# 400 W AC servo motor with holding brake

**Who needs it**
- Builders of small machines and robots whose axes carry heavy or hanging loads. The motor must drive the load steadily, report its angle, and hold it when power fails.

**Performance**
- 400 W from a 200 V three-phase drive: 1.3 N m continuous, 3.8 N m peak, 3000 rpm rated, 5000 rpm maximum.
- Rotor inertia of at least 0.6 kg cm², to suit heavy loads.
- Brake holds 1.3 N m or more without power. It opens on 24 V of either polarity, at 0.5 A or less.
- Angle feedback of 10,000 counts a turn, on 5 V and five conductors including the shield.
- Shaft load of 245 N across at mid-length and 98 N along. Calculated bearing life of 20,000 h at rated speed.

**Fit**
- 60 mm square flange; four 4.5 mm holes on a 70 mm circle; pilot 50 h7, 3 mm high.
- Shaft 14 h6, 30 mm long, with 5 x 5 mm key and M5 end thread.
- Leads leave on one side and end in 4-, 2- and 6-way plugs of 4.14 mm pitch.
- At most 175 mm behind the mounting face, and 50 mm from the axis on the lead side, free cables excepted.
- At most 2.1 kg.

**Environment**
- Up to 40 °C, bolted to a metal plate; winding within insulation class B.
- IP65, except at the shaft passage and plugs. Gear oil may stand against the shaft.

**Volume and cost**
- 30,000 a year, at a factory cost of 90 euros or less.

**Maker**
- We build small motors. Tooling must pay for itself within two years.
- Assemblers must see every electrical joint as they make it.

**Design reasoning**

## What loads the motor

The continuous torque sets the heat, and the peak sets the current. At the shaft, 245 N acts 15 mm ahead of the mounting face. With bearing centres at 13 and 130 mm behind that face, the front bearing carries 245 × 145/117 = 304 N and the rear one 59 N. Bending peaks at the front bearing: 245 N × 28 mm on a 15 mm shaft gives 21 MPa, or 62 MPa tripled for notches; C45 steel endures about 250 MPa.

## A body from three lengths

Flange, frame and brake housing stack along the axis, with a plastic cap behind them. A die-cast frame is the alternative to an extrusion. At 1° of draft, its 85.5 mm depth would leave 1.5 mm a side to bore away at the deep end. An extrusion has no draft, its die is cheap, and its section already contains the corner recesses for the mounting screws. The cost aim decides for sawn 6063-T6. Flange and brake housing have ribs, wells and bosses that no extrusion gives, so they are die-cast in A380 and turned at their fits.

The length adds up to 7.5 mm of flange, 85.5 of frame, 42.5 of brake housing, 0.6 of squeezed gasket, 18.4 of cap and 2.4 of screw heads: 156.9 mm.

## Torque from twelve wound segments

A one-piece stator would be needle-wound through slot openings of 2.4 mm. Twelve separate segments can be wound in the open, in tight layers, and they nest better in the steel strip. Each takes 41 turns of 0.53 mm wire, a copper fill of about 0.61. Rib and groove align the segments, and epoxy closes the ring.

Four coils in series give 164 turns a phase. I estimate 0.51 N m per ampere, so rated torque needs 2.6 A. The back-voltage is then 0.51/√3 × 105 rad/s = 31 V per 1000 rpm, or 154 V at 5000 rpm, below the drive's 200 V; the inductive drop under load is still to be worked out. Warm copper loses 3 × 2.6² × 1.73 Ω × 1.31 = 46 W. A rise of about 70 K is my estimate, so the winding reaches 110 °C on a 40 °C day.

The coils have 24 ends. A ring board joins them in place of hand-made links.

## Inertia without a flywheel

A steel flywheel 48 mm across and 8 mm thick would add 0.33 kg cm². It would also be one more piece to turn and balance. I put the mass into the rotor's own diameter, 37.2 mm in a 38 mm bore. Sixteen 6 g magnets at 17 mm radius give 0.28 kg cm², the steel core another 0.28, and shaft, hub and discs bring the total to about 0.68.

Eight poles and twelve slots cog 24 times a turn, every 15°. The second row of magnets is therefore turned by 7.5°. At 5000 rpm each magnet pulls outward with about 28 N; glue and a 0.2 mm glass-fibre wrap hold it. The wrap alone would see 7 MPa and bears several hundred.

## Which bearing locates the shaft

The usual choice is the front bearing, which carries most load. The encoder disc sits 130 mm behind it, though, and aluminium outgrows steel by 130 × 11.5e-6 × 60 K = 0.09 mm. That is over half of the 0.15 mm reading gap. So the rear bearing, a 6000, locates both ways. Its outer ring is clamped between the brake's pilot and a spring-steel retainer. The front bearing, a 6202, floats against a 60 N wave washer.

The rear bearing sees 98 + 60 = 158 N along the shaft. With an equivalent load of 0.56 × 59 + 1.55 × 158 = 278 N and a rating of 4.55 kN, it lasts about 24,000 h at 3000 rpm. The front one lasts over 80,000 h.

The oil seal is fluororubber with its spring facing the oil. Its lip runs at 3.9 m/s at top speed, on a track that must be hardened and ground.

## A brake that shuts itself

A permanent-magnet brake is compact but opens on one polarity only. Springs with a plain coil accept both. Six springs of 24 N press the armature on a friction disc backed by a fixed plate. The disc grips only outside 32 mm diameter, so the mean radius is 18.3 mm: 143 N × 2 faces × 0.0183 m gives 2.1 N m at a friction of 0.4 and 1.6 N m at 0.3. The coil has 63 Ω and draws 0.38 A.

The yoke is pressed from iron powder with its deep coil groove formed in the press, which saves turning. Armature and plate are blanked and ground. Three spacers set the 0.15 mm air gap; they are ground in steps of 0.02 mm and picked for each disc.

## Reading the angle beside a brake magnet

A magnetic sensor is cheaper, but it would sit close behind a coil that switches on and off, and would need screening. An optical disc ignores that field. Its 2500 lines, 0.04 mm apart at 16 mm radius, give 10,000 counts. A shim under the hub sets the reading gap. The disc is centred under a camera and fixed with UV glue. The PPS base is moulded, and only its centring foot is turned.

## Wires, water and pull

Phase and brake wires leave through a bushed window in the frame, under a moulded cover. The encoder lead leaves the cap on a 27° slope and passes over that cover. Each lead has a rubber seal and a six-sided crimped ferrule in a matching pocket or cradle, so neither pull nor twist reaches the cores. The earth core has 35 mm of slack and goes taut last.

The gaskets are die-cut nitrile, and liquid sealant closes the spigot joints. Covers and insulators are moulded in glass-filled PBT. The cap's slanting holes are cut after moulding, which avoids slides for them in the mould.

## Closing it up in order

The wound ring gets its connection board in the open. The frame, at 200 °C, then shrinks over it. Brake, bearings and brake housing go on the rotor outside the motor, so the disc meets its square hub in plain view. A guide rod holds the rotor against the magnets' pull while it enters from the rear.

Encoder base, lamp, hub, disc and board follow. A loop of core lets the cap lie beside the motor while its plug is mated. Earth lug and lead cover close the body; key, labels and plugs come last. In service the cap comes off with four screws, and the oil seal is reached from the front. The bearings are greased for life.

## Check against the brief

- **Torque and speed:** to be tested; the torque constant is an estimate.
- **Inertia:** met by calculation, 0.68 against 0.6 kg cm².
- **Brake torque:** met by calculation, 1.6 N m at low friction for 1.3 N m needed. Opening when hot is to be tested.
- **Brake supply:** met, 0.38 of 0.5 A, either polarity.
- **Feedback:** to be tested. The disc gives 10,000 counts and the lead has five conductors, but the board's serial electronics are not drawn yet.
- **Shaft load and life:** met by calculation; the rear bearing's 24,000 h governs, against 20,000 h.
- **Interfaces and plugs:** met: flange 60 mm, holes 4.5 on 70, pilot 50 h7 x 3, shaft 14 h6 x 30, key 5 x 5, thread M5; 4, 2 and 6 ways at 4.14 mm.
- **Length:** met, 156.9 of 175 mm over the screw heads. **Lead side:** met, 43 of 50 mm.
- **Mass:** not shown; I estimate 1.8 to 1.9 kg against 2.1 kg, and the pieces must be summed.
- **Class B:** to be tested; about 110 °C expected against 130 °C, with iron loss and the brake coil's 9 W yet to be added.
- **IP65:** to be tested. The lead cover's rear rim overlaps the joint between frame and brake housing by 1 mm, and I watch that spot first. If it leaks, the frame must reach 1 mm further back.
- **Gear oil:** to be tested, once the seal track's hardness and finish are specified.
- **Cost and tooling payback:** not costed; parts, labour and tools must be summed against 90 euros and two years. The extruded frame, pressed yoke, wound segments and ring board serve them.
- **Visible electrical joints:** met for coil ends, board plug and earth lug, each joined before frame, cap or cover hides it. Not yet shown for the phase and brake leads; the order of assembly must still say when they are soldered.

Two trade-offs remain. Picked spacers, a picked shim and the camera-centred disc cost labour on every motor. The shut brake also has 0.54° of play each way in the disc's square, and the armature's notches add 0.24° once the load overcomes the fixed plate's grip; the buyer must say if that suits the axis.

design.py (build123d, millimetres) builds the pieces and their assembly, and ends with product, the parts list, where each made piece names the folder of its shop programs. Its other words: bodies: what moves as one, the first standing still; joins: how the copies of a body hold; joints: a tree, each at 0 in the pose drawn; after: joints that move first; stops: copies that meet at the end of a range; springs: their two ends; cables: drawn only; order: each copy with the way it comes from, and how far; show: about six seconds of the product at work; stands: false if it is held, hung or bolted down; mounted: what a wall, door or bench holds; yearly: how many are made in a year; spec: the ratings, loads, sizes and flows of such a product; drives: what moves each axis; tools: tool points with their payload. Part 1 of 2:

FILE: design.py
"""AC servo motor, 400 W, 60 mm flange, with holding brake, oil seal and optical encoder."""

import math

from build123d import *


# Motor coordinates: z runs from the mounting face toward the encoder, +x is the side of the leads.
# A name that ends in _Z is a place along that axis.

# Body section
BODY = 60
RECESS_AT, RECESS_R, EDGE_R = 20, 5.5, 1.8  # corner recesses for the mounting screws
SCREW_OUT, SCREW_SIDE = 26.5, 16.7  # body and cap screws, one of each to a side
NOTCH_W = 6.5  # round the heads of the body screws
FRAME_Z, HOUSING_Z, HOUSING_END_Z, LENGTH = 7.5, 93, 135.5, 154.5
SPIGOT_D, SPIGOT_H, SPIGOT_BORE, REGISTER_H = 57, 2, 54, 2.5  # joints of the body

# Fits, on the diameter
SLIP, SNUG, BEARING_FIT, PRESS, SHRINK, MOULDED_PLAY = 0.03, 0.01, 0.005, 0.03, 0.1, 0.1
LEAD_IN = 0.3
CLEAR = {2: 2.4, 2.5: 2.9, 3: 3.4}
PITCH = {2: 0.4, 2.5: 0.45, 3: 0.5, 5: 0.8}
TAP_RUN = 3  # pitches of drilled hole under a blind thread

# Flange
FLANGE_T, FLANGE_CORNER_D, FLANGE_CORNER_R, FLANGE_DRAFT = 6.5, 80, 1.5, 1.5
PILOT_D, PILOT_FIT, PILOT_H = 50, 0.01, 3  # h7
MOUNT_PCD, MOUNT_ANGLES, MOUNT_HOLE = 70, (45, 135, 225, 315), 4.5  # for four M4 screws
FLANGE_NOTCH_H = 3.4
FACE_POCKET_R, FACE_POCKET_W, FACE_POCKET_H, FACE_POCKET_ARC = 19, 5, 2.5, 50
FLANGE_WEB_Z, FLANGE_BOSS_D, FLANGE_RIBS, FLANGE_RIB_T = 2.5, 40, 8, 2
CAST_R, CORE_DRAFT, RIB_DRAFT = 0.8, 2, 3

# Bearings, seal and wave washer: bore, outside, width
FRONT_BEARING, FRONT_BEARING_Z = (15, 35, 11), 7.5  # 6202, floating
REAR_BEARING, REAR_BEARING_Z = (10, 26, 8), 126  # 6000, located both ways
SEAL, SEAL_Z, SEAL_STOP_D = (15, 26, 7), -2.7, 23  # its spring faces the driven machine's oil
WAVE_ID, WAVE_OD, WAVE_T, WAVE_H, WAVE_PRESS = 29, 34.6, 0.4, 1.7, 0.3  # 60 N at this height
WAVE_Z = FRONT_BEARING_Z - WAVE_H
FRONT_BOSS_Z = FRONT_BEARING_Z + FRONT_BEARING[2]
REAR_BOSS_Z = REAR_BEARING_Z + REAR_BEARING[2]

# Frame
FRAME_L = HOUSING_Z - FRAME_Z
RIB_FROM, RIB_PITCH, RIB_GROOVES, RIB_R = 12, 1.2, 5, 0.45  # two bands to a side
FRAME_BORE, STATOR_LEAD = 55, 2  # as extruded, and the length of the cone that leads the stator in
FRAME_THREAD = 9
PAD_X = 29.7  # milled seat of the lead cover
WINDOW_Z, WINDOW_L, WINDOW_W, WINDOW_R = 87, 6, 15, 2.5  # for the wires
LINING_T, LINING_RIM, LINING_PROUD = 0.9, 0.9, 0.4  # bush in that window
EARTH_Z, EARTH_Y, EARTH_ANGLE = 83, -12.2, 78

# Stator: 12 segments of bonded laminations, 8 poles
SLOTS, STATOR_D, STATOR_BORE = 12, 56, 38
STACK_Z, LAMINATIONS, LAMINATION_T = 25.5, 106, 0.5
STACK = LAMINATIONS * LAMINATION_T
YOKE_X, TOOTH_W, NECK_X, TIP_X, TIP_W, SLOT_R = 24.8, 4.6, 19.9, 19.3, 7.5, 0.4
LOCK_AT, LOCK_R, SEAM_RELIEF = 26.9, 0.45, 0.2  # rib and groove between neighbours, and room for the glue's bead
PIN_D, PIN_L, PIN_Z = 2.5, 4, STACK_Z + STACK - 1.5  # ISO 2338; it clocks the stator in the frame
BACK_GROOVE_X, BACK_GROOVE_R, PIN_PLAY = 27.25, 0.3, 0.1  # for that pin, in the back of each segment
PIN_X = BACK_GROOVE_X + PIN_PLAY / 2
PEG_X, PEG_D, PEG_H = 25.6, 1.2, 2
LINER_T, LINER_LIP, LINER_FLAP_X = 0.19, 2.3, 18.7
LINER_LAP, LINER_PROUD, LINER_STEP_Y = 2, 4.5, 3.5  # past the iron: on the insulator, and between the phases
INSULATOR_T, INSULATOR_H, INSULATOR_R = 2.5, 6.8, 0.6
OUTER_WALL_D, OUTER_WALL_W, INNER_WALL_H, INNER_WALL_W = 54.4, 12.6, 5.3, 6.2
COIL_FROM, COIL_TO, COIL_GAP = NECK_X + LINER_T, YOKE_X - LINER_T, LINER_T + SLIP  # 41 turns; gap to the slot's middle
WIRE_D, TAIL_AT, TAIL_ANGLE, TAIL_OUT = 0.53, 22.5, 7, 0.8  # the coil's two ends
BOARD_T = 1.6
RING_OD, RING_ID, RING_Z = OUTER_WALL_D, 38.2, STACK_Z + STACK + INSULATOR_H
STUD_AT, STUD_ANGLE, STUD_D = 26.5, 7.5, 1.2  # on each insulator; they locate the connection ring by its rim
TAIL_HOLE, PHASE_HOLE, PHASE_AT, PHASE_ANGLES = 0.9, 1.3, 24.55, (-15, 0, 15)

# Shaft: 14 h6 with a DIN 6885 keyway and an M5 end thread
SHAFT_D, SHAFT_OUT, SHAFT_CHAMFER, END_THREAD = 14, 30, 0.5, 10
KEY_W, KEY_L, KEYWAY_L, KEYWAY_H, KEY_FIT, KEY_ANGLE = 5, 22.5, 25, 3, 0.02, 60
TRACK_Z, TRACK_LEAD = -1.8, 1.2  # where the seal's track starts
COLLAR_D, CORE_SEAT_D, CORE_SEAT_L, SHANK_D, HUB_SEAT_D, NECK_D, STUB_D = 20, 16, 22, 15, 13, 12, 8
SHAFT_END_Z, STUB_THREAD, END_CENTRE, STUB_CENTRE = 141.7, 7, 5.6, 3.6

# Rotor: two rows of magnets, offset against cogging; its diameter gives the high inertia, 0.68 kg cm2 in all
POLES, CORE_D, CORE_RECESS_D, GLUE = 8, 30.7, 23.5, 0.05
MAGNET_T, MAGNET_EDGE, MAGNET_ARC, MAGNET_L, SKEW = 3, 1.2, 43, STACK / 2, 7.5
MAGNET_TOP = CORE_D / 2 + GLUE + MAGNET_T
WRAP_T = 0.2

# Brake housing
HOUSING_L, HOUSING_DRAFT = HOUSING_END_Z - HOUSING_Z, 0.5
LUG_X, LUG_W, LUG_TOP, LUG_RAMP = 33.5, 28, 2.5, 7  # closes the cap's lead boss
WALL_Z, WALL_T, ROOM_D, ROOM_DRAFT = 124, 3.5, 52.6, 1.5
REAR_BOSS_D, WELL_D, BASE_SEAT_D, POST_RIB_W = 31.5, 51.4, 52, 5.7
POST_ANGLES, RETAINER_PCD, POST_PCD = (60, 180, 300), 34, 45
RETAINER_THREAD, POST_THREAD, CAP_THREAD = 6, 6, 7.5
RETAINER_OD, RETAINER_ID, RETAINER_T = 40, 21, 1
RETAINER_DRAW = 0.25  # the rear bearing stands so far proud of its boss; screws at 0.3 N m dish the retainer over it like a disc spring

# Brake: 6 springs x 24 N, 2 faces, mean radius 18.3: 2.1 N m at a friction of 0.4, 1.6 N m at 0.3
BRAKE_D, YOKE_L, YOKE_BORE, YOKE_PILOT_ID = 52, 20, 13, 22
YOKE_PILOT_H = REAR_BEARING_Z - WALL_Z  # the retainer nips the rear bearing's outer ring against this pilot
GROOVE_ID, GROOVE_OD, COIL_ROOM_H, LEAD_SLOT_W = 26, 40, 16, 6.5
GUIDE_X, GUIDE_H, GUIDE_L, GUIDE_T, GUIDE_MOUTH, GUIDE_ROOM = 25.8, 3.6, 28, 0.9, 9, 1  # channel for the coil's leads
BRAKE_PCD, SPACER_ANGLES, SPACER_THREAD = 47, (60, 180, 300), 6.5
YOKE_PCD, YOKE_ANGLES, YOKE_THREAD = 44.5, (100, 220, 340), 5.5
SPRINGS, SPRING_PCD, SPRING_D, SPRING_WIRE, SPRING_COILS, SPRING_FREE = 6, 46, 4, 0.7, 11, 16
SPRING_POCKET_D, SPRING_POCKET_H = 4.2, 12
AIR_GAP, ARMATURE_T, ARMATURE_ID, GUIDE_PLAY = 0.15, 2.8, 14, 0.2
DISC_D, DISC_T, DISC_LAND_D, DISC_RELIEF, PLATE_T, PLATE_ID = 41, 5, 32, 0.25, 2.4, 31
SPACER_D, SPACER_BORE, SPACER_L = 4.5, 2.7, AIR_GAP + ARMATURE_T + DISC_T  # ground in grades of 0.02, and picked to suit each disc
HUB_AF, HUB_R, HUB_L, HUB_Z, HUB_PLAY, HUB_PRESS = 22, 3, 11, 89.5, 0.15, 0.01
HUB_LEAD, HUB_LAND = 0.5, 0.2  # lead-in of hub and disc; the flat beside it spares the punch a feather edge
HUB_KEY_W, HUB_KEY_L, HUB_KEY_IN, HUB_KEY_OUT, HUB_KEY_ANGLE = 3, 10, 1.8, 1.4, 45  # DIN 6885 A, toward a corner of the hub
SET_SCREW_D, SET_SCREW_L, SET_SCREW_AT = 3, 6, 3  # ISO 4026; it bears on that key, ahead of the disc, and keeps the hub on its shoulder
BOBBIN_T, BOBBIN_L, BOBBIN_PLAY, BRAKE_COIL_OD = 1, 15.7, 0.3, 39.5  # 1300 turns of 0.22 wire, 63 ohms
YOKE_Z = WALL_Z - YOKE_L
ARMATURE_Z = YOKE_Z - AIR_GAP - ARMATURE_T
DISC_Z = ARMATURE_Z - DISC_T
PLATE_Z = DISC_Z - PLATE_T
HUB_KEY_Z, HUB_KEY_X = HUB_Z + HUB_L / 2, HUB_SEAT_D / 2 - HUB_KEY_IN
BOBBIN_Z = YOKE_Z + COIL_ROOM_H - BOBBIN_L
SPRING_FITTED = SPRING_POCKET_H + AIR_GAP

# Encoder: a parallel beam shines through the disc, and through a reticle 0.15 behind its lines
BASE_OD, BASE_WALL, BASE_H, BASE_FOOT, BASE_FLOOR, BASE_HOLE, POST_D = 49.6, 1.8, 11.2, 1.4, 3, 14, 4.4
BASE_RECESS_D, BASE_HEAD_HOLE, NEST_T, TRENCH_W, TRENCH_H = 40.8, 5.6, 1.2, 3.6, 0.6
BASE_FOOT_D = BASE_SEAT_D - 0.1  # turned after moulding, as it centres the reading head
DOWEL_ANGLES, DOWEL_D, DOWEL_HOLE, DOWEL_POST_D = (120, 240), 2, 2.05, 3  # moulded on the base; they locate the board
LAMP_ANGLE, LAMP_D, LAMP_H, LAMP_LENS, LAMP_RIM_D, LAMP_RIM_T = 90, 4.7, 5, 1, 5.4, 0.3  # TO-46 can
LAMP_LEAD_AT, LAMP_PITCH, LAMP_LEAD = 20.8, 2.54, 0.45
RECEIVER_W, RECEIVER_T, RETICLE_T, READ_GAP = 5, 0.9, 0.5, 0.15
BOARD_D, BOARD_FLAT, BOARD_HOLE, BOARD_SCREW_HOLE, LAMP_HOLE = 50, 21, 9, 2.2, 0.9
BOARD_Z = REAR_BOSS_Z + BASE_H
SHIM_D, SHIM_T = 14, 0.5  # DIN 988; its thickness is picked for each motor, to set the reading gap
CODE_D, CODE_ID, CODE_T, CODE_SHIFT, TRACK_R = 38, 10, 1, 0.1, 16  # the disc can shift so far on its hub, to be centred
CODE_Z = BOARD_Z - RECEIVER_T - RETICLE_T - READ_GAP - CODE_T
CODE_HUB_D, CODE_HUB_Z, CODE_FLANGE_D, CODE_FLANGE_T, CODE_WEB, CODE_DRAW = 12, REAR_BOSS_Z + SHIM_T, 18, 1.5, 2, 0.3
CODE_WEB_Z = SHAFT_END_Z + CODE_DRAW
SOCKET_X, SOCKET_L, SOCKET_W, SOCKET_H, SOCKET_WALL, SOCKET_PITCH = 15.5, 5.35, 7, 3.7, 0.5, 1

# Encoder cap and cable clamp
CAP_GASKET_T, CAP_GASKET_SET, CAP_GASKET_ID, CAP_GASKET_NOTCH = 0.8, 0.6, 50.4, 6  # 45 Shore A, set by the screws' torque
CAP_Z = HOUSING_END_Z + CAP_GASKET_SET
CAP_H, CAP_R, CAP_NOTCH_H, MOULD_DRAFT = LENGTH - CAP_Z, 0.8, 3.2, 0.6
CAP_WALL, CAP_BOSS_R, CAP_BAY_W = 2.2, 4.8, 23
BOSS_W, BOSS_X, BOSS_SLOPE, SEAT_L = 26, 32.7, 27, 13.7
CHANNEL_X, CHANNEL_W = 31.2, 17.6
CLAMP_T, CLAMP_AT = 3, 6.3
CLAMP_SCREW_Y, CLAMP_PILOT, CLAMP_PILOT_H = 10.7, 1.8, 5.6
ENCODER_LEAD_D = 6.5
BUSH_D, BUSH_PLAY, BUSH_H, BUSH_SET, LEAD_HOLE_D, LEAD_HOLE_L = 10.9, 0.4, 2, 1.6, 7, 8
FERRULE_AF, FERRULE_L, FERRULE_R, FERRULE_BITE, FERRULE_PLAY = 7.7, 3.5, 1, 0.3, 0.1  # crimped six-sided, against pull and twist
POCKET_X, POCKET_T, POCKET_H, POCKETS = 35.1, 2.2, 14.5, ((0, 4.4), (7.2, 2.4), (-7.2, 2.4))  # place and width of each

# Lead cover
COVER_Z, COVER_L, COVER_W, COVER_H, COVER_X = 78, 32, 39, 12, 31
COVER_SKIRT, COVER_TOP_W, COVER_BEVEL, COVER_R, COVER_WALL = 5.5, 33, 8.5, 1, 2
COVER_SCREW_Z, COVER_SCREW_Y, COVER_BOSS_W = 74.5, 16, 9.8
COVER_THREAD, COVER_DRILLED, COVER_STOP_D = 4, 4.8, 5.2  # blind, so that no water follows the screws
COVER_GASKET_T, COVER_GASKET_RIM = 1.6, 3
POWER_LEAD_D, POWER_LEAD_X = 7.5, 34.3
GROMMET_W, GROMMET_LIP, GROMMET_FRONT, GROMMET_BACK, GROMMET_PLAY, SQUEEZE = 10.4, 1, 1, 2, 0.2, 0.35
POWER_FERRULE_Z, POWER_FERRULE_L, POWER_FERRULE_BITE = 70.5, 5, 0.8  # crimped six-sided over sleeve and cores
POWER_FERRULE_AF = 2 * (POWER_LEAD_X - PAD_X)  # one flat lies on the frame
CRADLE_W, CRADLE_T, CRADLE_PLAY = 10.8, 1.4, 0.2  # holds that ferrule in the cover

# Labels, left blank
LABEL_T = 0.1
CAUTION_Z, CAUTION_L, CAUTION_W = 47, 33, 13.5
RATING_L, RATING_W = 17.5, 23.5

# Plugs with 4.14 mm pitch
PLUG_PITCH, PLUG_RIM, PLUG_L, PLUG_NOSE, PLUG_CELL = 4.14, 1.5, 13, 10.7, 3.6


def polar(r, angle):
    return r * math.cos(math.radians(angle)), r * math.sin(math.radians(angle))


def tan(angle):
    return math.tan(math.radians(angle))


def on_circle(diameter, angles):
    return [polar(diameter / 2, a) for a in angles]


def drilled(size, thread):
    """Depth of the drilled hole under a blind thread."""
    return thread + TAP_RUN * PITCH[size]


SIDES = [Rot(0, 0, 90 * k) for k in range(4)]
BODY_SCREWS = [side * Pos(SCREW_OUT, SCREW_SIDE) for side in SIDES]
CAP_SCREWS = [side * Pos(SCREW_OUT, -SCREW_SIDE) for side in SIDES]
SPRING_ANGLES = [(k + 0.5) * 360 / SPRINGS for k in range(SPRINGS)]
SEGMENT_ANGLES = [(k - 1) * 360 / SLOTS for k in range(SLOTS)]
LEAD_SIDE = Plane(origin=(0, 0, 0), x_dir=(0, 0, 1), z_dir=(1, 0, 0))  # its y is the motor's -y
SEAT = Plane(Pos(BOSS_X, 0) * Rot(0, BOSS_SLOPE, 0) * LEAD_SIDE.location)  # the clamp's seat on the cap


# ---------------------------------------------------------------- shared sketches and features

def body_section():
    with BuildSketch() as section:
        Rectangle(BODY, BODY)
        with GridLocations(BODY, BODY, 2, 2):
            RectangleRounded(BODY - 2 * RECESS_AT, BODY - 2 * RECESS_AT, RECESS_R, mode=Mode.SUBTRACT)
        fillet([v for v in section.vertices() if max(abs(v.X), abs(v.Y)) > BODY / 2 - 0.01], EDGE_R)
    return section.sketch


def body_prism(z, length, angle):
    """A length of the body section, full size at z and drafted away from there."""
    with BuildPart() as prism:
        extrude(Pos(0, 0, z) * body_section(), length)
        draft(prism.faces().filter_by(Plane.XY, reverse=True), Plane.XY.offset(z), math.copysign(angle, length))
    return prism.part


def notches(places, width):
    """Slots with a round end at each place, open along its x."""
    with BuildSketch() as slots:
        with Locations(*places):
            SlotCenterPoint((width, 0), (0, 0), width)
    return slots.sketch


def corner_notches(width):
    """Room for the body screws' heads, open to the side and to the corner recess."""
    with BuildSketch() as corners:
        with Locations(*[p * Pos(width / 2, width / 2) for p in BODY_SCREWS]):
            RectangleRounded(2 * width, 2 * width, width / 2)
    return corners.sketch


def half_section(points, rounded=(), radius=0):
    """A closed outline of (radius, z) points, to revolve about z; the corners named in rounded get the radius."""
    with BuildSketch(Plane.XZ) as outline:
        with BuildLine():
            Polyline(*points, close=True)
        make_face()
        if rounded:
            fillet([v for v in outline.vertices() if any(math.dist((v.X, v.Y), p) < 1e-6 for p in rounded)], radius)
    return outline.sketch


def tapped_hole(size, thread, depth=None):
    """A blind tapped hole from z = 0 downward."""
    with BuildPart() as hole:
        add(drill_hole(size - PITCH[size], depth or drilled(size, thread)))
        Cylinder(size / 2, thread, align=(Align.CENTER, Align.CENTER, Align.MAX))
    return hole.part


def cored(d, length):
    """A moulded hole from z = 0 upward, opening out by the draft."""
    with BuildPart() as hole:
        Cone(d / 2, d / 2 + length * tan(MOULD_DRAFT), length, align=(Align.CENTER, Align.CENTER, Align.MIN))
    return hole.part


def drill_hole(d, depth):
    """A drilled hole from z = 0 downward, with the drill's point."""
    with BuildPart() as hole:
        revolve(half_section([(0, 0), (d / 2, 0), (d / 2, -depth), (0, -depth - d / 2 / tan(59))]), Axis.Z)
    return hole.part


def upward(z, points):
    """Places on the plane z for features that go in toward +z."""
    return [Pos(x, y, z) * Rot(180, 0, 0) for x, y in points]


def xy(places):
    return [(p.position.X, p.position.Y) for p in places]


def hexagon(flats):
    """The section of a crimped ferrule; two of its flats face along x."""
    with BuildSketch() as section:
        RegularPolygon(flats / 2, 6, major_radius=False, rotation=30)
        fillet(section.vertices(), FERRULE_R)
    return section.sketch


def ring(outside, bore, length, lead_in=0):
    with BuildPart() as part:
        with BuildSketch():
            Circle(outside / 2)
            Circle(bore / 2, mode=Mode.SUBTRACT)
        extrude(amount=length)
        if lead_in:
            chamfer(part.edges().filter_by(GeomType.CIRCLE), lead_in)
    return part.part


# ---------------------------------------------------------------- housings

def cored_well(outline, ribs, rib_t, rib_top):
    """A ring-shaped room with the (radius, z) outline, its floor rounded, crossed by ribs at these angles."""
    (inner, _), *_, (outer, _) = outline
    floor = min(z for _, z in outline)
    with BuildPart() as well:
        revolve(half_section(outline), Axis.Z)
        with BuildSketch(Plane.XY.offset(rib_top)):
            with Locations(*[Rot(0, 0, a) * Pos((inner + outer) / 2, 0) for a in ribs]):
                Rectangle(outer - inner + 2, rib_t)
        extrude(amount=floor - rib_top, taper=-RIB_DRAFT, mode=Mode.SUBTRACT)
        fillet([e for e in well.edges() if min(e.start_point().Z, e.end_point().Z) < floor + 0.01 and e.center().Z < rib_top
                and max(e.start_point().Z, e.end_point().Z) < rib_top + 0.01], CAST_R)
    return well.part


def flange_body():
    """Origin on the mounting face."""
    c, end, rim, lean = LEAD_IN, FRAME_Z + SPIGOT_H, SPIGOT_BORE / 2, tan(CORE_DRAFT)
    pilot, spigot, boss = (PILOT_D - PILOT_FIT) / 2, (SPIGOT_D - SLIP) / 2, FLANGE_BOSS_D / 2
    seal, bearing, stop_z = SEAL[1] / 2, FRONT_BEARING[1] / 2, SEAL_Z + SEAL[2]
    with BuildPart() as flange:
        with BuildSketch(Plane.XY.offset(FLANGE_T)) as plate:
            Rectangle(BODY, BODY)
            Circle(FLANGE_CORNER_D / 2, mode=Mode.INTERSECT)
            fillet(plate.vertices(), FLANGE_CORNER_R)
        extrude(amount=-FLANGE_T, taper=FLANGE_DRAFT)
        extrude(Pos(0, 0, FLANGE_T) * body_section(), FRAME_Z - FLANGE_T)
        revolve(half_section([(0, -PILOT_H), (pilot - c, -PILOT_H), (pilot, c - PILOT_H), (pilot, 0), (spigot, 0),
                              (spigot, end - c), (spigot - c, end), (rim - 1, end), (rim - 1, FRONT_BOSS_Z), (0, FRONT_BOSS_Z)]), Axis.Z)
        add(cored_well([(boss, FRONT_BOSS_Z), (boss + (FRONT_BOSS_Z - FLANGE_WEB_Z) * lean, FLANGE_WEB_Z), (rim - (end - FLANGE_WEB_Z) * lean, FLANGE_WEB_Z),
                        (rim, end), (rim, FRONT_BOSS_Z)], range(0, 360, 360 // FLANGE_RIBS), FLANGE_RIB_T, FLANGE_T), mode=Mode.SUBTRACT)
        with BuildPart(mode=Mode.SUBTRACT) as pockets:  # in the pilot's face
            with BuildSketch(Plane.XY.offset(-PILOT_H)):
                with PolarLocations(0, 4):
                    SlotArc(Edge.make_circle(FACE_POCKET_R, start_angle=45 - FACE_POCKET_ARC / 2, end_angle=45 + FACE_POCKET_ARC / 2), FACE_POCKET_W)
            extrude(amount=FACE_POCKET_H, taper=3 * CORE_DRAFT)
            fillet(pockets.edges().group_by(Axis.Z)[-1], CAST_R)
        # seats of oil seal and front bearing
        revolve(half_section([(0, -PILOT_H), (seal + c, -PILOT_H), (seal, 3 * c - PILOT_H), (seal, stop_z), (SEAL_STOP_D / 2, stop_z),
                              (SEAL_STOP_D / 2, WAVE_Z), (bearing, WAVE_Z), (bearing, FRONT_BOSS_Z - c), (bearing + c, FRONT_BOSS_Z),
                              (0, FRONT_BOSS_Z)]), Axis.Z, mode=Mode.SUBTRACT)
        extrude(Pos(0, 0, FLANGE_NOTCH_H) * notches(BODY_SCREWS, NOTCH_W), -FLANGE_NOTCH_H, taper=-CORE_DRAFT, mode=Mode.SUBTRACT)
    return flange.part


def make_flange():
    with BuildPart() as flange:
        add(flange_body())
        with Locations(*BODY_SCREWS):
            Hole(CLEAR[3] / 2)
        with Locations(*on_circle(MOUNT_PCD, MOUNT_ANGLES)):
            Hole(MOUNT_HOLE / 2)
    return flange.part


def rib_band():
    """Round crests and troughs in turn, the crests flush with the side."""
    step = RIB_PITCH / 4
    sag = RIB_R - math.sqrt(RIB_R**2 - step**2)
    wave = [(BODY / 2 - sag * (0, 1, 2, 1)[k % 4], (k - 2 * RIB_GROOVES) * step) for k in range(4 * RIB_GROOVES + 1)]
    with BuildSketch() as band:
        with BuildLine():
            for k, (a, b) in enumerate(zip(wave, wave[1:])):
                RadiusArc(a, b, RIB_R if k % 4 in (1, 2) else -RIB_R)
            Polyline(wave[-1], (BODY / 2 - 1, wave[-1][1]), (BODY / 2 - 1, wave[0][1]), wave[0])
        make_face()
    return band.sketch


def frame_section():
    """The extrusion's outside, with its bands of fine ribs."""
    width = RIB_GROOVES * RIB_PITCH
    bands = [side * Pos(0, way * (RIB_FROM + width / 2)) for side in SIDES for way in (1, -1)]
    with BuildSketch() as section:
        add(body_section())
        with Locations(*[band * Pos(BODY / 2, 0) for band in bands]):
            Rectangle(1, width, mode=Mode.SUBTRACT)
        with Locations(*bands):
            add(rib_band())
    return section.sketch


PAD_FROM = COVER_Z - COVER_L / 2 - GROMMET_FRONT - 0.5
COVER_HOLES = [(COVER_SCREW_Z - FRAME_Z, way * COVER_SCREW_Y) for way in (1, -1)]
EARTH_HOLE, PIN_HOLE = (EARTH_Z - FRAME_Z, -EARTH_Y), (PIN_Z - FRAME_Z, 0)


def make_frame():
    """Origin on the front end."""
    c, register, bore, shoulder = LEAD_IN, SPIGOT_D / 2, STATOR_D / 2, STACK_Z - FRAME_Z
    pad = LEAD_SIDE.offset(PAD_X)
    with BuildPart() as frame:
        extrude(frame_section(), FRAME_L)
        revolve(half_section([(0, 0), (register + c, 0), (register, c), (register, REGISTER_H), (FRAME_BORE / 2, REGISTER_H),
                              (FRAME_BORE / 2, shoulder), (bore, shoulder), (bore, FRAME_L - REGISTER_H - STATOR_LEAD),
                              (register, FRAME_L - REGISTER_H), (register, FRAME_L - c), (register + c, FRAME_L), (0, FRAME_L)]),
                Axis.Z, mode=Mode.SUBTRACT)
        with Locations(*upward(0, xy(BODY_SCREWS)), *[Pos(0, 0, FRAME_L) * p for p in BODY_SCREWS]):
            add(tapped_hole(3, FRAME_THREAD), mode=Mode.SUBTRACT)
        with BuildSketch(pad):
            with Locations((PAD_FROM - FRAME_Z, 0)):
                Rectangle(FRAME_L, BODY, align=(Align.MIN, Align.CENTER))
        extrude(amount=1, mode=Mode.SUBTRACT)
        with BuildSketch(pad):
            with Locations((WINDOW_Z - FRAME_Z, 0)):
                RectangleRounded(WINDOW_L, WINDOW_W, WINDOW_R)
            with Locations(EARTH_HOLE):
                Circle(3 / 2)
            with Locations(PIN_HOLE):
                Circle((PIN_D - PRESS) / 2)
        extrude(amount=-PAD_X / 2, mode=Mode.SUBTRACT)
        with Locations(*[pad.location * Pos(*hole) for hole in COVER_HOLES]):
            add(tapped_hole(3, COVER_THREAD, COVER_DRILLED), mode=Mode.SUBTRACT)
    return frame.part


def make_stator_pin():
    with BuildPart() as pin:
        Cylinder(PIN_D / 2, PIN_L, align=(Align.CENTER, Align.CENTER, Align.MIN))
        chamfer(pin.edges().filter_by(GeomType.CIRCLE), PIN_D / 10)
    return pin.part


def window_outline(grow):
    with BuildSketch() as outline:
        RectangleRounded(WINDOW_L + 2 * grow, WINDOW_W + 2 * grow, WINDOW_R + grow)
    return outline.sketch


def window_opening():
    with BuildPart() as opening:
        extrude(Pos(0, 0, LINING_T) * window_outline(-LINING_T), -WINDOW_L, taper=MOULD_DRAFT)
    return opening.part


def make_window_bush():
    """Covers the edges of the frame's window; origin under its rim."""
    with BuildPart() as bush:
        extrude(window_outline(LINING_RIM), LINING_T)
        extrude(window_outline(-MOULDED_PLAY / 2), -WINDOW_L + 2 * LINING_T, taper=MOULD_DRAFT)
        add(window_opening(), mode=Mode.SUBTRACT)
        fillet(bush.faces().sort_by(Axis.Z)[-1].inner_wires()[0].edges(), LINING_T / 2)
        with Locations((0, 0, -PAD_X)):  # its inner end follows the frame's bore
            Cylinder(STATOR_D / 2 - LINING_PROUD, 2 * WINDOW_L, rotation=(0, 90, 0), mode=Mode.SUBTRACT)
    return bush.part


def lug(z_end):
    """The ramp on the brake housing's lead side."""
    with BuildPart() as ramp:
        with BuildSketch(Plane.XZ):
            with BuildLine():
                Polyline((BODY / 2 - 2, z_end - LUG_RAMP - 2), (LUG_X, z_end - LUG_TOP), (LUG_X, z_end), (BODY / 2 - 2, z_end), close=True)
            make_face()
        extrude(amount=LUG_W, both=True)
        with BuildSketch(Plane.XY.offset(z_end)):
            RectangleRounded(2 * LUG_X, LUG_W, EDGE_R)
        extrude(amount=-LUG_RAMP - 2, taper=FLANGE_DRAFT, mode=Mode.INTERSECT)
    return ramp.part


def brake_housing_body():
    """Origin on the face that meets the frame."""
    c, spigot, seat, lean = LEAD_IN, (SPIGOT_D - SLIP) / 2, REAR_BEARING[1] / 2, tan(CORE_DRAFT)
    wall, boss = WALL_Z - HOUSING_Z, REAR_BOSS_Z - HOUSING_Z
    well, recess = wall + WALL_T, boss - RETAINER_DRAW
    with BuildPart() as housing:
        add(body_prism(HOUSING_L, -HOUSING_L, HOUSING_DRAFT))
        add(lug(HOUSING_L))
        revolve(half_section([(0, -SPIGOT_H), (spigot - c, -SPIGOT_H), (spigot, c - SPIGOT_H), (spigot, 0), (0, 0)]), Axis.Z)
        # room for the brake
        corner = (SPIGOT_BORE / 2 - (wall + SPIGOT_H) * tan(ROOM_DRAFT), wall)
        revolve(half_section([(0, -SPIGOT_H), (SPIGOT_BORE / 2, -SPIGOT_H), corner, (0, wall)], [corner], CAST_R), Axis.Z, mode=Mode.SUBTRACT)
        # cored well round the bearing boss, crossed by three ribs for the screws
        inner, outer, slope = REAR_BOSS_D / 2, WELL_D / 2, (boss - well) * lean
        add(cored_well([(inner, boss), (inner + slope, well), (outer - slope, well), (outer, boss)], POST_ANGLES, POST_RIB_W, boss), mode=Mode.SUBTRACT)
        # one bore for the brake's pilot and the rear bearing, the recess under the retainer, and the seat of the encoder base
        revolve(half_section([(0, wall), (seat + c, wall), (seat, wall + c), (seat, recess - c), (seat + c, recess), (BASE_RECESS_D / 2 - RETAINER_DRAW, recess),
                              (BASE_RECESS_D / 2, boss), (BASE_SEAT_D / 2, boss), (BASE_SEAT_D / 2, HOUSING_L - c),
                              (BASE_SEAT_D / 2 + c, HOUSING_L), (0, HOUSING_L)]), Axis.Z, mode=Mode.SUBTRACT)
    return housing.part


def make_brake_housing():
    boss = REAR_BOSS_Z - HOUSING_Z
    with BuildPart() as housing:
        add(brake_housing_body())
        Cylinder(ROOM_D / 2, WALL_Z - HOUSING_Z, align=(Align.CENTER, Align.CENTER, Align.MIN), mode=Mode.SUBTRACT)  # its far end is turned to take the brake
        with Locations(*BODY_SCREWS):
            Hole(CLEAR[3] / 2)
        with Locations(*on_circle(YOKE_PCD, YOKE_ANGLES)):
            Hole(CLEAR[2.5] / 2)
        with Locations(*[Pos(0, 0, HOUSING_L) * p for p in CAP_SCREWS]):
            add(tapped_hole(3, CAP_THREAD), mode=Mode.SUBTRACT)
        with Locations(*[(x, y, boss - RETAINER_DRAW) for x, y in on_circle(RETAINER_PCD, POST_ANGLES)]):
            add(tapped_hole(2.5, RETAINER_THREAD), mode=Mode.SUBTRACT)
        with Locations(*[(x, y, boss) for x, y in on_circle(POST_PCD, POST_ANGLES)]):
            add(tapped_hole(2, POST_THREAD), mode=Mode.SUBTRACT)
    return housing.part


def make_bearing_retainer():
    with BuildPart() as retainer:
        add(ring(RETAINER_OD, RETAINER_ID, RETAINER_T))
        with Locations(*on_circle(RETAINER_PCD, POST_ANGLES)):
            Hole(CLEAR[2.5] / 2)
    return retainer.part


# ---------------------------------------------------------------- stator; its pieces have the motor's axis as z and the tooth along x

def lamination_outline():
    half, outside, tip = 180 / SLOTS, (STATOR_D + SHRINK) / 2, math.sqrt(STATOR_BORE**2 - TIP_W**2) / 2
    flank = [(YOKE_X, YOKE_X * tan(half)), (YOKE_X, TOOTH_W / 2), (NECK_X, TOOTH_W / 2), (TIP_X, TIP_W / 2), (tip, TIP_W / 2)]
    back = half - math.degrees(2 * SEAM_RELIEF / outside)
    with BuildSketch() as outline:
        with BuildLine():
            for way in (1, -1):
                Polyline(polar(outside, way * back), polar(outside - SEAM_RELIEF, way * half), *[(x, way * y) for x, y in flank])
            ThreePointArc((tip, TIP_W / 2), (STATOR_BORE / 2, 0), (tip, -TIP_W / 2))
            ThreePointArc(polar(outside, back), (outside, 0), polar(outside, -back))
        make_face()
        fillet([v for v in outline.vertices() if math.dist((v.X, abs(v.Y)), flank[1]) < 1e-6], SLOT_R)
        with Locations(polar(LOCK_AT, half)):
            Circle(LOCK_R - SLIP / 2)
        with Locations(polar(LOCK_AT, -half)):
            Circle(LOCK_R, mode=Mode.SUBTRACT)
        with Locations((BACK_GROOVE_X, 0)):
            RectangleRounded(PIN_L, PIN_D + PIN_PLAY, BACK_GROOVE_R, align=(Align.MIN, Align.CENTER), mode=Mode.SUBTRACT)
    return outline.sketch


def make_lamination():
    with BuildPart() as lamination:
        extrude(lamination_outline(), LAMINATION_T)
        with Locations((PEG_X, 0)):
            Hole((PEG_D + MOULDED_PLAY) / 2)
    return lamination.part


# The liner's outside: over the tooth's shoulder, up its flank, under the yoke and back along the slot's middle
LIP_X, LIP_Y = polar(LINER_LIP, math.degrees(math.atan2((TIP_W - TOOTH_W) / 2, TIP_X - NECK_X)))
LINER_PATH = [(NECK_X + LIP_X, TOOTH_W / 2 + LIP_Y), (NECK_X, TOOTH_W / 2), (YOKE_X, TOOTH_W / 2),
              *[(x, x * tan(180 / SLOTS) - SLIP / 2) for x in (YOKE_X, LINER_FLAP_X)]]


def make_slot_liner():
    """Wraps the coil's +y side; turned over, it serves the other side. It laps both insulators, and its longer flap parts the phases' end turns."""
    with BuildPart() as liner:
        for path, proud in ((LINER_PATH, LINER_LAP), ([(YOKE_X, LINER_STEP_Y), *LINER_PATH[-2:]], LINER_PROUD)):
            with BuildSketch():
                with BuildLine():
                    FilletPolyline(*path, radius=SLOT_R)
                    offset(amount=LINER_T, side=Side.LEFT)
                make_face()
            extrude(amount=STACK / 2 + proud, both=True)
    return liner.part


def make_tooth_insulator():
    """Carries the tooth on past the end of a segment at z = 0, inside the liners; the coil lies between its two walls."""
    with BuildPart() as insulator:
        with BuildSketch() as outer_wall:
            corner, y = math.sqrt(OUTER_WALL_D**2 - OUTER_WALL_W**2) / 2, OUTER_WALL_W / 2
            with BuildLine():
                Polyline((corner, y), (YOKE_X, y), (YOKE_X, -y), (corner, -y))
                ThreePointArc((corner, -y), (OUTER_WALL_D / 2, 0), (corner, y))
            make_face()
            fillet(outer_wall.vertices(), 0.4)
        extrude(amount=INSULATOR_H)
        draft(insulator.faces().filter_by(Plane.XY, reverse=True), Plane.XY, MOULD_DRAFT)
        with BuildSketch():  # inner wall, along the tooth's shoulders
            shoulder = [(x, TOOTH_W / 2 + (x - NECK_X) * LIP_Y / LIP_X) for x in (COIL_FROM, STATOR_BORE / 2 - 1)]
            Polygon(*shoulder, *[(x, -y) for x, y in shoulder[::-1]], align=None)
            Rectangle(STATOR_D, INNER_WALL_W, mode=Mode.INTERSECT)
            Circle(STATOR_BORE / 2, mode=Mode.SUBTRACT)
        extrude(amount=INNER_WALL_H, taper=MOULD_DRAFT)
        with BuildSketch(Plane.YZ.offset(TIP_X)) as saddle:
            Rectangle(TOOTH_W, INSULATOR_T, align=(Align.CENTER, Align.MIN))
            fillet(saddle.vertices().group_by(Axis.Y)[-1], INSULATOR_R)
        extrude(amount=PEG_X - TIP_X)
        with BuildSketch():
            with Locations((PEG_X, 0)):
                Circle(PEG_D / 2)
        extrude(amount=-PEG_H, taper=MOULD_DRAFT)
        with Locations((*polar(STUD_AT, STUD_ANGLE), INSULATOR_H)):
            Cylinder(STUD_D / 2, BOARD_T, align=(Align.CENTER, Align.CENTER, Align.MIN))
        chamfer(insulator.edges().sort_by(Axis.Z)[-1], LEAD_IN)
    return insulator.part


def make_coil():
    """The winding as one body, thicker toward the yoke, with its two ends; origin in the middle of the stack."""
    width, length = TOOTH_W + 2 * LINER_T, STACK + 2 * INSULATOR_T
    with BuildPart() as coil:
        for x in (COIL_FROM, COIL_TO):
            build = x * tan(180 / SLOTS) - COIL_GAP - width / 2
            with BuildSketch(Plane.YZ.offset(x)):
                RectangleRounded(width + 2 * build, length + 2 * build, INSULATOR_R + build)
        loft(ruled=True)
        with BuildSketch(Plane.YZ):
            RectangleRounded(width, length, INSULATOR_R)
        extrude(amount=STATOR_D, mode=Mode.SUBTRACT)
        with BuildSketch(Plane.XY.offset(length / 2)):
            with Locations(*on_circle(2 * TAIL_AT, (TAIL_ANGLE, -TAIL_ANGLE))):
                Circle(WIRE_D / 2)
        extrude(amount=INSULATOR_H - INSULATOR_T + BOARD_T + TAIL_OUT)
    return coil.part


def make_connection_ring():
    with BuildPart() as board:
        add(ring(RING_OD, RING_ID, BOARD_T))
        extrude(notches([Rot(0, 0, a + STUD_ANGLE) * Pos(STUD_AT, 0) for a in SEGMENT_ANGLES], STUD_D + 2 * MOULDED_PLAY), BOARD_T, mode=Mode.SUBTRACT)
        with Locations(*on_circle(2 * TAIL_AT, [a + way * TAIL_ANGLE for a in SEGMENT_ANGLES for way in (-1, 1)])):
            Hole(TAIL_HOLE / 2)
        with Locations(*on_circle(2 * PHASE_AT, PHASE_ANGLES)):
            Hole(PHASE_HOLE / 2)
    return board.part


# ---------------------------------------------------------------- rotor

# Steps of the shaft: diameter, from, to
SHAFT_STEPS = [(SHAFT_D - 0.005, -SHAFT_OUT, TRACK_Z - TRACK_LEAD),
               (FRONT_BEARING[0] + BEARING_FIT, TRACK_Z, FRONT_BOSS_Z),
               (COLLAR_D, FRONT_BOSS_Z, STACK_Z),
               (CORE_SEAT_D + PRESS, STACK_Z, STACK_Z + CORE_SEAT_L),
               (SHANK_D, STACK_Z + CORE_SEAT_L, HUB_Z),
               (HUB_SEAT_D + HUB_PRESS, HUB_Z, HUB_Z + HUB_L + 2 * LEAD_IN),
               (NECK_D, HUB_Z + HUB_L + 2 * LEAD_IN, REAR_BEARING_Z),
               (REAR_BEARING[0] + BEARING_FIT, REAR_BEARING_Z, REAR_BOSS_Z - CODE_DRAW),
               (STUB_D - SNUG, REAR_BOSS_Z - CODE_DRAW, SHAFT_END_Z)]


def shaft_outline():
    """(radius, z) from the tip to the stub's end, with a lead-in on each step."""
    points, biggest = [], max(range(len(SHAFT_STEPS)), key=lambda k: SHAFT_STEPS[k][0])
    for k, (d, start, end) in enumerate(SHAFT_STEPS):
        r, c = d / 2, SHAFT_CHAMFER if k == 0 else LEAD_IN
        points += [(r - c, start), (r, start + c)] if k <= biggest and k != 1 else [(r, start)]
        points += [(r, end - c), (r - c, end)] if k >= biggest else [(r, end)]
    return points


def centre_hole(d):
    """DIN 332, 60 degrees."""
    with BuildPart() as hole:
        Cone(0, d / 2, d / 2 / tan(30), align=(Align.CENTER, Align.CENTER, Align.MAX))
    return hole.part


def make_shaft():
    """Origin level with the mounting face; both keyways face +x."""
    with BuildPart() as shaft:
        revolve(half_section([(0, -SHAFT_OUT), *shaft_outline(), (0, SHAFT_END_Z)]), Axis.Z)
        with BuildSketch(LEAD_SIDE.offset(SHAFT_D / 2 - KEYWAY_H)):
            with Locations((-SHAFT_OUT, 0)):
                SlotOverall(2 * KEYWAY_L, KEY_W - KEY_FIT)
        extrude(amount=KEY_W, mode=Mode.SUBTRACT)
        with BuildSketch(LEAD_SIDE.offset(HUB_KEY_X)):
            with Locations((HUB_KEY_Z, 0)):
                SlotOverall(HUB_KEY_L, HUB_KEY_W - KEY_FIT)
        extrude(amount=HUB_KEY_W, mode=Mode.SUBTRACT)
        with Locations(*upward(-SHAFT_OUT, [(0, 0)])):
            add(tapped_hole(5, END_THREAD), mode=Mode.SUBTRACT)
            add(centre_hole(END_CENTRE), mode=Mode.SUBTRACT)
        with Locations((0, 0, SHAFT_END_Z)):
            add(tapped_hole(3, STUB_THREAD), mode=Mode.SUBTRACT)
            add(centre_hole(STUB_CENTRE), mode=Mode.SUBTRACT)
    return shaft.part


def make_key():
    """DIN 6885 form AB; origin under the tip of its round end."""
    with BuildPart() as key:
        with BuildSketch():
            with Locations((-KEY_L, 0)):
                SlotOverall(2 * KEY_L, KEY_W)
                Rectangle(KEY_L, KEY_W, align=(Align.MIN, Align.CENTER), mode=Mode.INTERSECT)
        extrude(amount=KEY_W)
        chamfer(key.faces().sort_by(Axis.Z)[-1].edges(), LEAD_IN)
    return key.part


def make_hub_key():
    """DIN 6885 form A; origin under its middle."""
    with BuildPart() as key:
        with BuildSketch():
            SlotOverall(HUB_KEY_L, HUB_KEY_W)
        extrude(amount=HUB_KEY_W)
        chamfer(key.edges().filter_by(Plane.XY), 0.2)
    return key.part


def make_rotor_core():
    """Origin at the end that stops on the shaft's collar; behind its seat it is only as thick as the flux needs."""
    with BuildPart() as core:
        add(ring(CORE_D, CORE_SEAT_D, STACK, LEAD_IN))
        with Locations((0, 0, STACK)):
            Hole(CORE_RECESS_D / 2, STACK - CORE_SEAT_L)
    return core.part


def make_magnet():
    back, half = CORE_D / 2 + GLUE, MAGNET_ARC / 2
    with BuildPart() as magnet:
        with BuildSketch():
            with BuildLine():
                ThreePointArc(polar(back, -half), (back, 0), polar(back, half))
                ThreePointArc(polar(back + MAGNET_EDGE, -half), (MAGNET_TOP, 0), polar(back + MAGNET_EDGE, half))
                for a in (half, -half):
                    Line(polar(back, a), polar(back + MAGNET_EDGE, a))
            make_face()
        extrude(amount=MAGNET_L)
    return magnet.part


def make_magnet_wrap():
    return ring(2 * (MAGNET_TOP + WRAP_T), 2 * MAGNET_TOP, STACK)


def ball_track(bore, outside, width, play=0):
    with BuildPart() as track:
        with Locations((0, 0, width / 2)):
            Torus((bore + outside) / 4, 0.15 * (outside - bore) + play)
    return track.part


def make_inner_ring(bore, outside, width):
    with BuildPart() as inner:
        add(ring(bore + 0.32 * (outside - bore), bore, width, LEAD_IN))
        add(ball_track(bore, outside, width, 0.02), mode=Mode.SUBTRACT)
    return inner.part


def make_outer_ring(bore, outside, width):
    """With its balls and both seals."""
    inside, seal = bore + 0.32 * (outside - bore) + 0.2, outside - 0.25 * (outside - bore)
    with BuildPart() as outer:
        add(ring(outside, inside, width, LEAD_IN))
        with Locations((0, 0, 0), (0, 0, width)):
            Cylinder(seal / 2, 2 * LEAD_IN, mode=Mode.SUBTRACT)
        add(ball_track(bore, outside, width))
    return outer.part


def make_oil_seal():
    """Air side on z = 0; the lip is drawn as it sits on the shaft."""
    r, h, w = SEAL[0] / 2, (SEAL[1] - SEAL[0]) / 2, SEAL[2]
    case = [(0.93, 0), (1, 0.1), (1, 0.9), (0.93, 1), (0.76, 1), (0.72, 0.95), (0.72, 0.28)]
    lip = [(0.3, 0.28), (0.25, 0.42), (0.3, 0.56), (0.3, 0.76), (0.36, 0.8), (0.36, 0.88), (0.3, 0.95), (0.23, 0.95), (0, 0.72), (0.205, 0.28), (0.22, 0)]
    with BuildPart() as seal:
        revolve(half_section([*[(r + a * h, b * w) for a, b in case], *[(r + a * w, b * w) for a, b in lip]]), Axis.Z)
        with Locations((0, 0, 0.66 * w)):
            Torus(r + 0.34 * w, 0.07 * w)  # garter spring
    return seal.part


def make_wave_washer():
    """3 high when free; drawn a little into the bearing that it presses."""
    wave = (WAVE_H + WAVE_PRESS - WAVE_T) / 2
    rims = [Edge.make_spline([(*polar(d / 2, a), wave + polar(wave, 3 * a)[0]) for a in range(0, 360, 10)], periodic=True) for d in (WAVE_ID, WAVE_OD)]
    with BuildPart() as washer:
        extrude(Face.make_surface_from_curves(*rims), amount=WAVE_T, dir=(0, 0, 1))
    return washer.part


# ---------------------------------------------------------------- brake

def coil_room():
    """The yoke's ring groove, with the slot for the coil's leads."""
    with BuildSketch() as room:
        Circle(GROOVE_OD / 2)
        Rectangle(BRAKE_D, LEAD_SLOT_W, align=(Align.MIN, Align.CENTER))
        Circle(GROOVE_ID / 2, mode=Mode.SUBTRACT)
    return room.sketch


def make_brake_yoke():
    """Origin on the pole faces."""
    c, pilot, top = LEAD_IN, (REAR_BEARING[1] - SLIP) / 2, YOKE_L + YOKE_PILOT_H
    with BuildPart() as yoke:
        revolve(half_section([(YOKE_BORE / 2, 0), (BRAKE_D / 2, 0), (BRAKE_D / 2, YOKE_L - c), (BRAKE_D / 2 - c, YOKE_L), (pilot, YOKE_L), (pilot, top - c),
                              (pilot - c, top), (YOKE_PILOT_ID / 2, top), (YOKE_PILOT_ID / 2, YOKE_L + c), (YOKE_BORE / 2, YOKE_L + c)]), Axis.Z)
        extrude(coil_room(), COIL_ROOM_H, mode=Mode.SUBTRACT)
        with Locations(*on_circle(SPRING_PCD, SPRING_ANGLES)):
            Hole(SPRING_POCKET_D / 2, SPRING_POCKET_H)
        with Locations(*upward(0, on_circle(BRAKE_PCD, SPACER_ANGLES))):
            add(tapped_hole(2.5, SPACER_THREAD), mode=Mode.SUBTRACT)
        with Locations(*[(x, y, YOKE_L) for x, y in on_circle(YOKE_PCD, YOKE_ANGLES)]):
            add(tapped_hole(2.5, YOKE_THREAD), mode=Mode.SUBTRACT)
    return yoke.part


BOBBIN_ID = GROOVE_ID + BOBBIN_PLAY


def make_brake_bobbin():
    rim, bore, barrel = (GROOVE_OD - BOBBIN_PLAY) / 2, BOBBIN_ID / 2, BOBBIN_ID / 2 + BOBBIN_T
    edge = BOBBIN_T - (rim - barrel) * tan(MOULD_DRAFT)
    with BuildPart() as bobbin:
        revolve(half_section([(bore, 0), (rim, 0), (rim, edge), (barrel, BOBBIN_T), (barrel, BOBBIN_L - BOBBIN_T), (rim, BOBBIN_L - edge),
                              (rim, BOBBIN_L), (bore + BOBBIN_L * tan(MOULD_DRAFT), BOBBIN_L)]), Axis.Z)
    return bobbin.part


def make_brake_coil():
    return ring(BRAKE_COIL_OD, BOBBIN_ID + 2 * BOBBIN_T, BOBBIN_L - 2 * BOBBIN_T)


def make_brake_spring():
    return ring(SPRING_D, SPRING_D - 2 * SPRING_WIRE, SPRING_FITTED)


def guide_channel():
    with BuildPart() as channel:
        with BuildSketch():
            Rectangle(3 * GUIDE_L, LEAD_SLOT_W - MOULDED_PLAY - 2 * GUIDE_T)
        extrude(amount=GUIDE_T - GUIDE_H, taper=MOULD_DRAFT)
        with BuildSketch(Plane.XY.offset(GUIDE_T - GUIDE_H)):  # mouth, where the leads come in from the coil
            Rectangle(2 * GUIDE_MOUTH, LEAD_SLOT_W - MOULDED_PLAY - 2 * GUIDE_T - 2 * (GUIDE_H - GUIDE_T) * tan(MOULD_DRAFT))
        extrude(amount=-GUIDE_T, taper=MOULD_DRAFT)
    return channel.part


def make_lead_guide():
    """Walls the coil's leads off from the disc; origin in its open side, at the end that stands on the floor of the yoke's slot."""
    with BuildPart() as guide:
        with BuildSketch():
            Rectangle(GUIDE_L, LEAD_SLOT_W - MOULDED_PLAY, align=(Align.MAX, Align.CENTER))
        extrude(amount=-GUIDE_H, taper=MOULD_DRAFT)
        add(guide_channel(), mode=Mode.SUBTRACT)
    return guide.part


def brake_rim(guided=()):
    """Round, with a notch for the lead guide, and one for the spacer at each of these angles."""
    with BuildSketch() as rim:
        Circle(BRAKE_D / 2)
        with Locations((GUIDE_X - GUIDE_H - GUIDE_ROOM, 0)):
            RectangleRounded(BRAKE_D, LEAD_SLOT_W + 2 * GUIDE_ROOM, 1.5, align=(Align.MIN, Align.CENTER), mode=Mode.SUBTRACT)
        for angle in guided:
            add(notches([Rot(0, 0, angle) * Pos(BRAKE_PCD / 2, 0)], SPACER_D + GUIDE_PLAY), mode=Mode.SUBTRACT)
        fillet([v for v in rim.vertices() if math.hypot(v.X, v.Y) > BRAKE_D / 2 - 0.01], 1.5)
    return rim.sketch


def make_armature():
    with BuildPart() as armature:
        extrude(brake_rim(SPACER_ANGLES), ARMATURE_T)
        Hole(ARMATURE_ID / 2)
    return armature.part

def make_brake_plate():
    with BuildPart() as plate:
        extrude(brake_rim(), PLATE_T)
        Hole(PLATE_ID / 2)
        with Locations(*on_circle(BRAKE_PCD, SPACER_ANGLES)):
            Hole(CLEAR[2.5] / 2)
    return plate.part


def make_brake_spacer():
    return ring(SPACER_D, SPACER_BORE, SPACER_L)


def hub_square(play=0):
    with BuildSketch() as square:
        RectangleRounded(HUB_AF + play, HUB_AF + play, HUB_R + play / 2)
    return square.sketch


def make_friction_disc(play=HUB_PLAY):
    """Relieved inside its two lands, so that it grips far out."""
    with BuildPart() as disc:
        Cylinder(DISC_D / 2, DISC_T, align=(Align.CENTER, Align.CENTER, Align.MIN))
        with Locations((0, 0, 0), (0, 0, DISC_T)):
            Cylinder(DISC_LAND_D / 2, 2 * DISC_RELIEF, mode=Mode.SUBTRACT)
        extrude(hub_square(play), DISC_T, mode=Mode.SUBTRACT)
        chamfer(disc.edges(Select.NEW).filter_by(Plane.XY), HUB_LEAD + (HUB_PLAY - play) / 2)
    return disc.part


def hub_bore(d):
    with BuildSketch() as bore:
        Circle(d / 2)
        with Locations(Rot(0, 0, HUB_KEY_ANGLE)):
            RectangleRounded(HUB_SEAT_D / 2 + HUB_KEY_OUT, HUB_KEY_W + SLIP, 0.15, align=(Align.MIN, Align.CENTER))
    return bore.sketch


def hub_body():
    with BuildPart() as hub:
        extrude(hub_square(), HUB_L - HUB_LEAD)
        extrude(Pos(0, 0, HUB_L - HUB_LEAD) * hub_square(-2 * HUB_LAND), HUB_LEAD, taper=45)
    return hub.part


def make_brake_hub():
    """Origin at the end that stops on the shaft's shoulder."""
    with BuildPart() as hub:
        add(hub_body())
        with Locations(*upward(0, [(0, 0)])):
            CounterSinkHole(HUB_SEAT_D / 2, HUB_SEAT_D / 2 + LEAD_IN, counter_sink_angle=90)
        extrude(hub_bore(HUB_SEAT_D), HUB_L, mode=Mode.SUBTRACT)
        with BuildSketch(LEAD_SIDE.rotated((0, 0, HUB_KEY_ANGLE))):
            with Locations((SET_SCREW_AT, 0)):
                Circle(SET_SCREW_D / 2)
        extrude(amount=HUB_AF, mode=Mode.SUBTRACT)
    return hub.part


# ---------------------------------------------------------------- encoder

def make_encoder_base():
    """Carries lamp and board and shuts the code disc in; origin on its seat in the brake housing."""
    posts, dowels = on_circle(POST_PCD, POST_ANGLES), on_circle(POST_PCD, DOWEL_ANGLES)
    lamp, nest = Rot(0, 0, LAMP_ANGLE) * Pos(TRACK_R, 0, BASE_FLOOR), LAMP_RIM_D + MOULDED_PLAY
    with BuildPart() as base:
        Cylinder(BASE_FOOT_D / 2, BASE_FOOT, align=(Align.CENTER, Align.CENTER, Align.MIN))
        with BuildSketch(Plane.XY.offset(BASE_FOOT)):
            Circle(BASE_OD / 2)
        extrude(amount=BASE_H - BASE_FOOT, taper=MOULD_DRAFT)
        with BuildPart(mode=Mode.SUBTRACT) as room:
            with Locations((0, 0, BASE_FLOOR)):
                add(cored(BASE_OD - 2 * BASE_WALL, BASE_H))
            for points, d in ((posts, POST_D), (dowels, DOWEL_POST_D)):
                with Locations(*upward(BASE_FLOOR + BASE_H, points)):
                    add(cored(d, BASE_H), mode=Mode.SUBTRACT)
            fillet(room.edges().group_by(Axis.Z)[0], CAP_R)
        with Locations(*[(x, y, BASE_H) for x, y in dowels]):
            Cylinder(DOWEL_D / 2, BOARD_T + LEAD_IN, align=(Align.CENTER, Align.CENTER, Align.MIN))
        chamfer(base.edges().group_by(Axis.Z)[-1], LEAD_IN)
        Cylinder(BASE_RECESS_D / 2, 2 * BASE_FOOT, mode=Mode.SUBTRACT)
        with Locations(lamp):  # nest of the lamp
            add(ring(nest + 2 * NEST_T, nest, NEST_T))
        with Locations(lamp * Pos(-LAMP_LEAD, 0, -TRENCH_H)):  # trench for its leads
            Box(LAMP_LEAD_AT - TRACK_R + 2 * LAMP_LEAD, TRENCH_W, TRENCH_H + NEST_T, align=(Align.MIN, Align.CENTER, Align.MIN), mode=Mode.SUBTRACT)
        Hole(BASE_HOLE / 2)
        with Locations(*on_circle(RETAINER_PCD, POST_ANGLES)):
            Hole(BASE_HEAD_HOLE / 2)
        with Locations(*posts):
            add(cored(BOARD_SCREW_HOLE, BASE_H), mode=Mode.SUBTRACT)
    return base.part


def make_hub_shim():
    return ring(SHIM_D, STUB_D, SHIM_T)


def make_code_hub():
    """Origin at its open end, which the screw draws onto the shim and the rear bearing's inner ring."""
    c, seat, end = LEAD_IN, CODE_Z - CODE_HUB_Z, CODE_WEB_Z - CODE_HUB_Z
    bore, spigot, top = STUB_D / 2, CODE_ID / 2 - CODE_SHIFT, end + CODE_WEB
    with BuildPart() as hub:
        revolve(half_section([(bore + c, 0), (CODE_HUB_D / 2, 0), (CODE_HUB_D / 2, seat - CODE_FLANGE_T), (CODE_FLANGE_D / 2, seat - CODE_FLANGE_T),
                              (CODE_FLANGE_D / 2, seat), (spigot, seat), (spigot, top - c), (spigot - c, top), (CLEAR[3] / 2, top),
                              (CLEAR[3] / 2, end), (bore, end), (bore, c)]), Axis.Z)
    return hub.part


def make_code_disc():
    return ring(CODE_D, CODE_ID, CODE_T)


def make_lamp():
    """Its lens makes the beam parallel and as wide as all tracks; its leads pass outside the disc to the board. Origin under the can."""
    reach, high, can = LAMP_LEAD_AT - TRACK_R + LAMP_LEAD / 2, BASE_H - BASE_FLOOR + BOARD_T + TAIL_OUT, LAMP_H - LAMP_LENS
    with BuildPart() as lamp:
        with BuildSketch(Plane.XZ):
            with BuildLine():
                Polyline((0, LAMP_H), (0, 0), (LAMP_RIM_D / 2, 0), (LAMP_RIM_D / 2, LAMP_RIM_T), (LAMP_D / 2, LAMP_RIM_T), (LAMP_D / 2, can))
                TangentArc((0, LAMP_H), (LAMP_D / 2, can), tangent=(1, 0))
            make_face()
        revolve(axis=Axis.Z)
        with Locations(*[(reach, way * LAMP_PITCH / 2, -LAMP_LEAD) for way in (1, -1)]):
            Box(reach + LAMP_LEAD / 2, LAMP_LEAD, LAMP_LEAD, align=(Align.MAX, Align.CENTER, Align.MIN))
            Box(LAMP_LEAD, LAMP_LEAD, high + LAMP_LEAD, align=(Align.MAX, Align.CENTER, Align.MIN))
    return lamp.part


def make_chip(thickness):
    """The receiver, or the reticle on its face; it hangs under z = 0."""
    with BuildPart() as chip:
        Box(RECEIVER_W, RECEIVER_W, thickness, align=(Align.CENTER, Align.CENTER, Align.MAX))
    return chip.part


def make_receiver():
    return make_chip(RECEIVER_T)


def make_reticle():
    return make_chip(RETICLE_T)


LAMP_HOLES = xy([Rot(0, 0, LAMP_ANGLE) * Pos(LAMP_LEAD_AT, way * LAMP_PITCH / 2) for way in (1, -1)])


def make_encoder_board():
    with BuildPart() as board:
        with BuildSketch():
            Circle(BOARD_D / 2)
            with Locations((BOARD_FLAT, 0)):
                Rectangle(BOARD_D, BOARD_D, align=(Align.MIN, Align.CENTER), mode=Mode.SUBTRACT)
        extrude(amount=BOARD_T)
        Hole(BOARD_HOLE / 2)
        with Locations(*on_circle(POST_PCD, POST_ANGLES)):
            Hole(BOARD_SCREW_HOLE / 2)
        with Locations(*on_circle(POST_PCD, DOWEL_ANGLES)):
            Hole(DOWEL_HOLE / 2)
        with Locations(*LAMP_HOLES):
            Hole(LAMP_HOLE / 2)
    return board.part


def make_board_plug(grip=PRESS):
    """Five ways with a key on top; origin at the socket's, the wires leave along +x."""
    with BuildPart() as plug:
        with Locations((SOCKET_WALL + 0.75 - SOCKET_L / 2, 0, SOCKET_WALL)):
            Box(SOCKET_L + 0.75, SOCKET_W - 2 * SOCKET_WALL + grip, SOCKET_H - 2 * SOCKET_WALL, align=(Align.MIN, Align.CENTER, Align.MIN))
        with Locations((SOCKET_L / 2 - 2, 1, SOCKET_H - SOCKET_WALL)):
            Box(4, 0.8, SOCKET_WALL / 2, align=(Align.MIN, Align.CENTER, Align.MIN))
    return plug.part


def make_board_socket():
    with BuildPart() as socket:
        Box(SOCKET_L, SOCKET_W, SOCKET_H, align=(Align.CENTER, Align.CENTER, Align.MIN))
        add(make_board_plug(grip=0), mode=Mode.SUBTRACT)
    return socket.part


# ---------------------------------------------------------------- covers

def boss_plan():
    with BuildSketch() as plan:
        Rectangle(BODY, BOSS_W, align=(Align.MIN, Align.CENTER))
    return plan.sketch
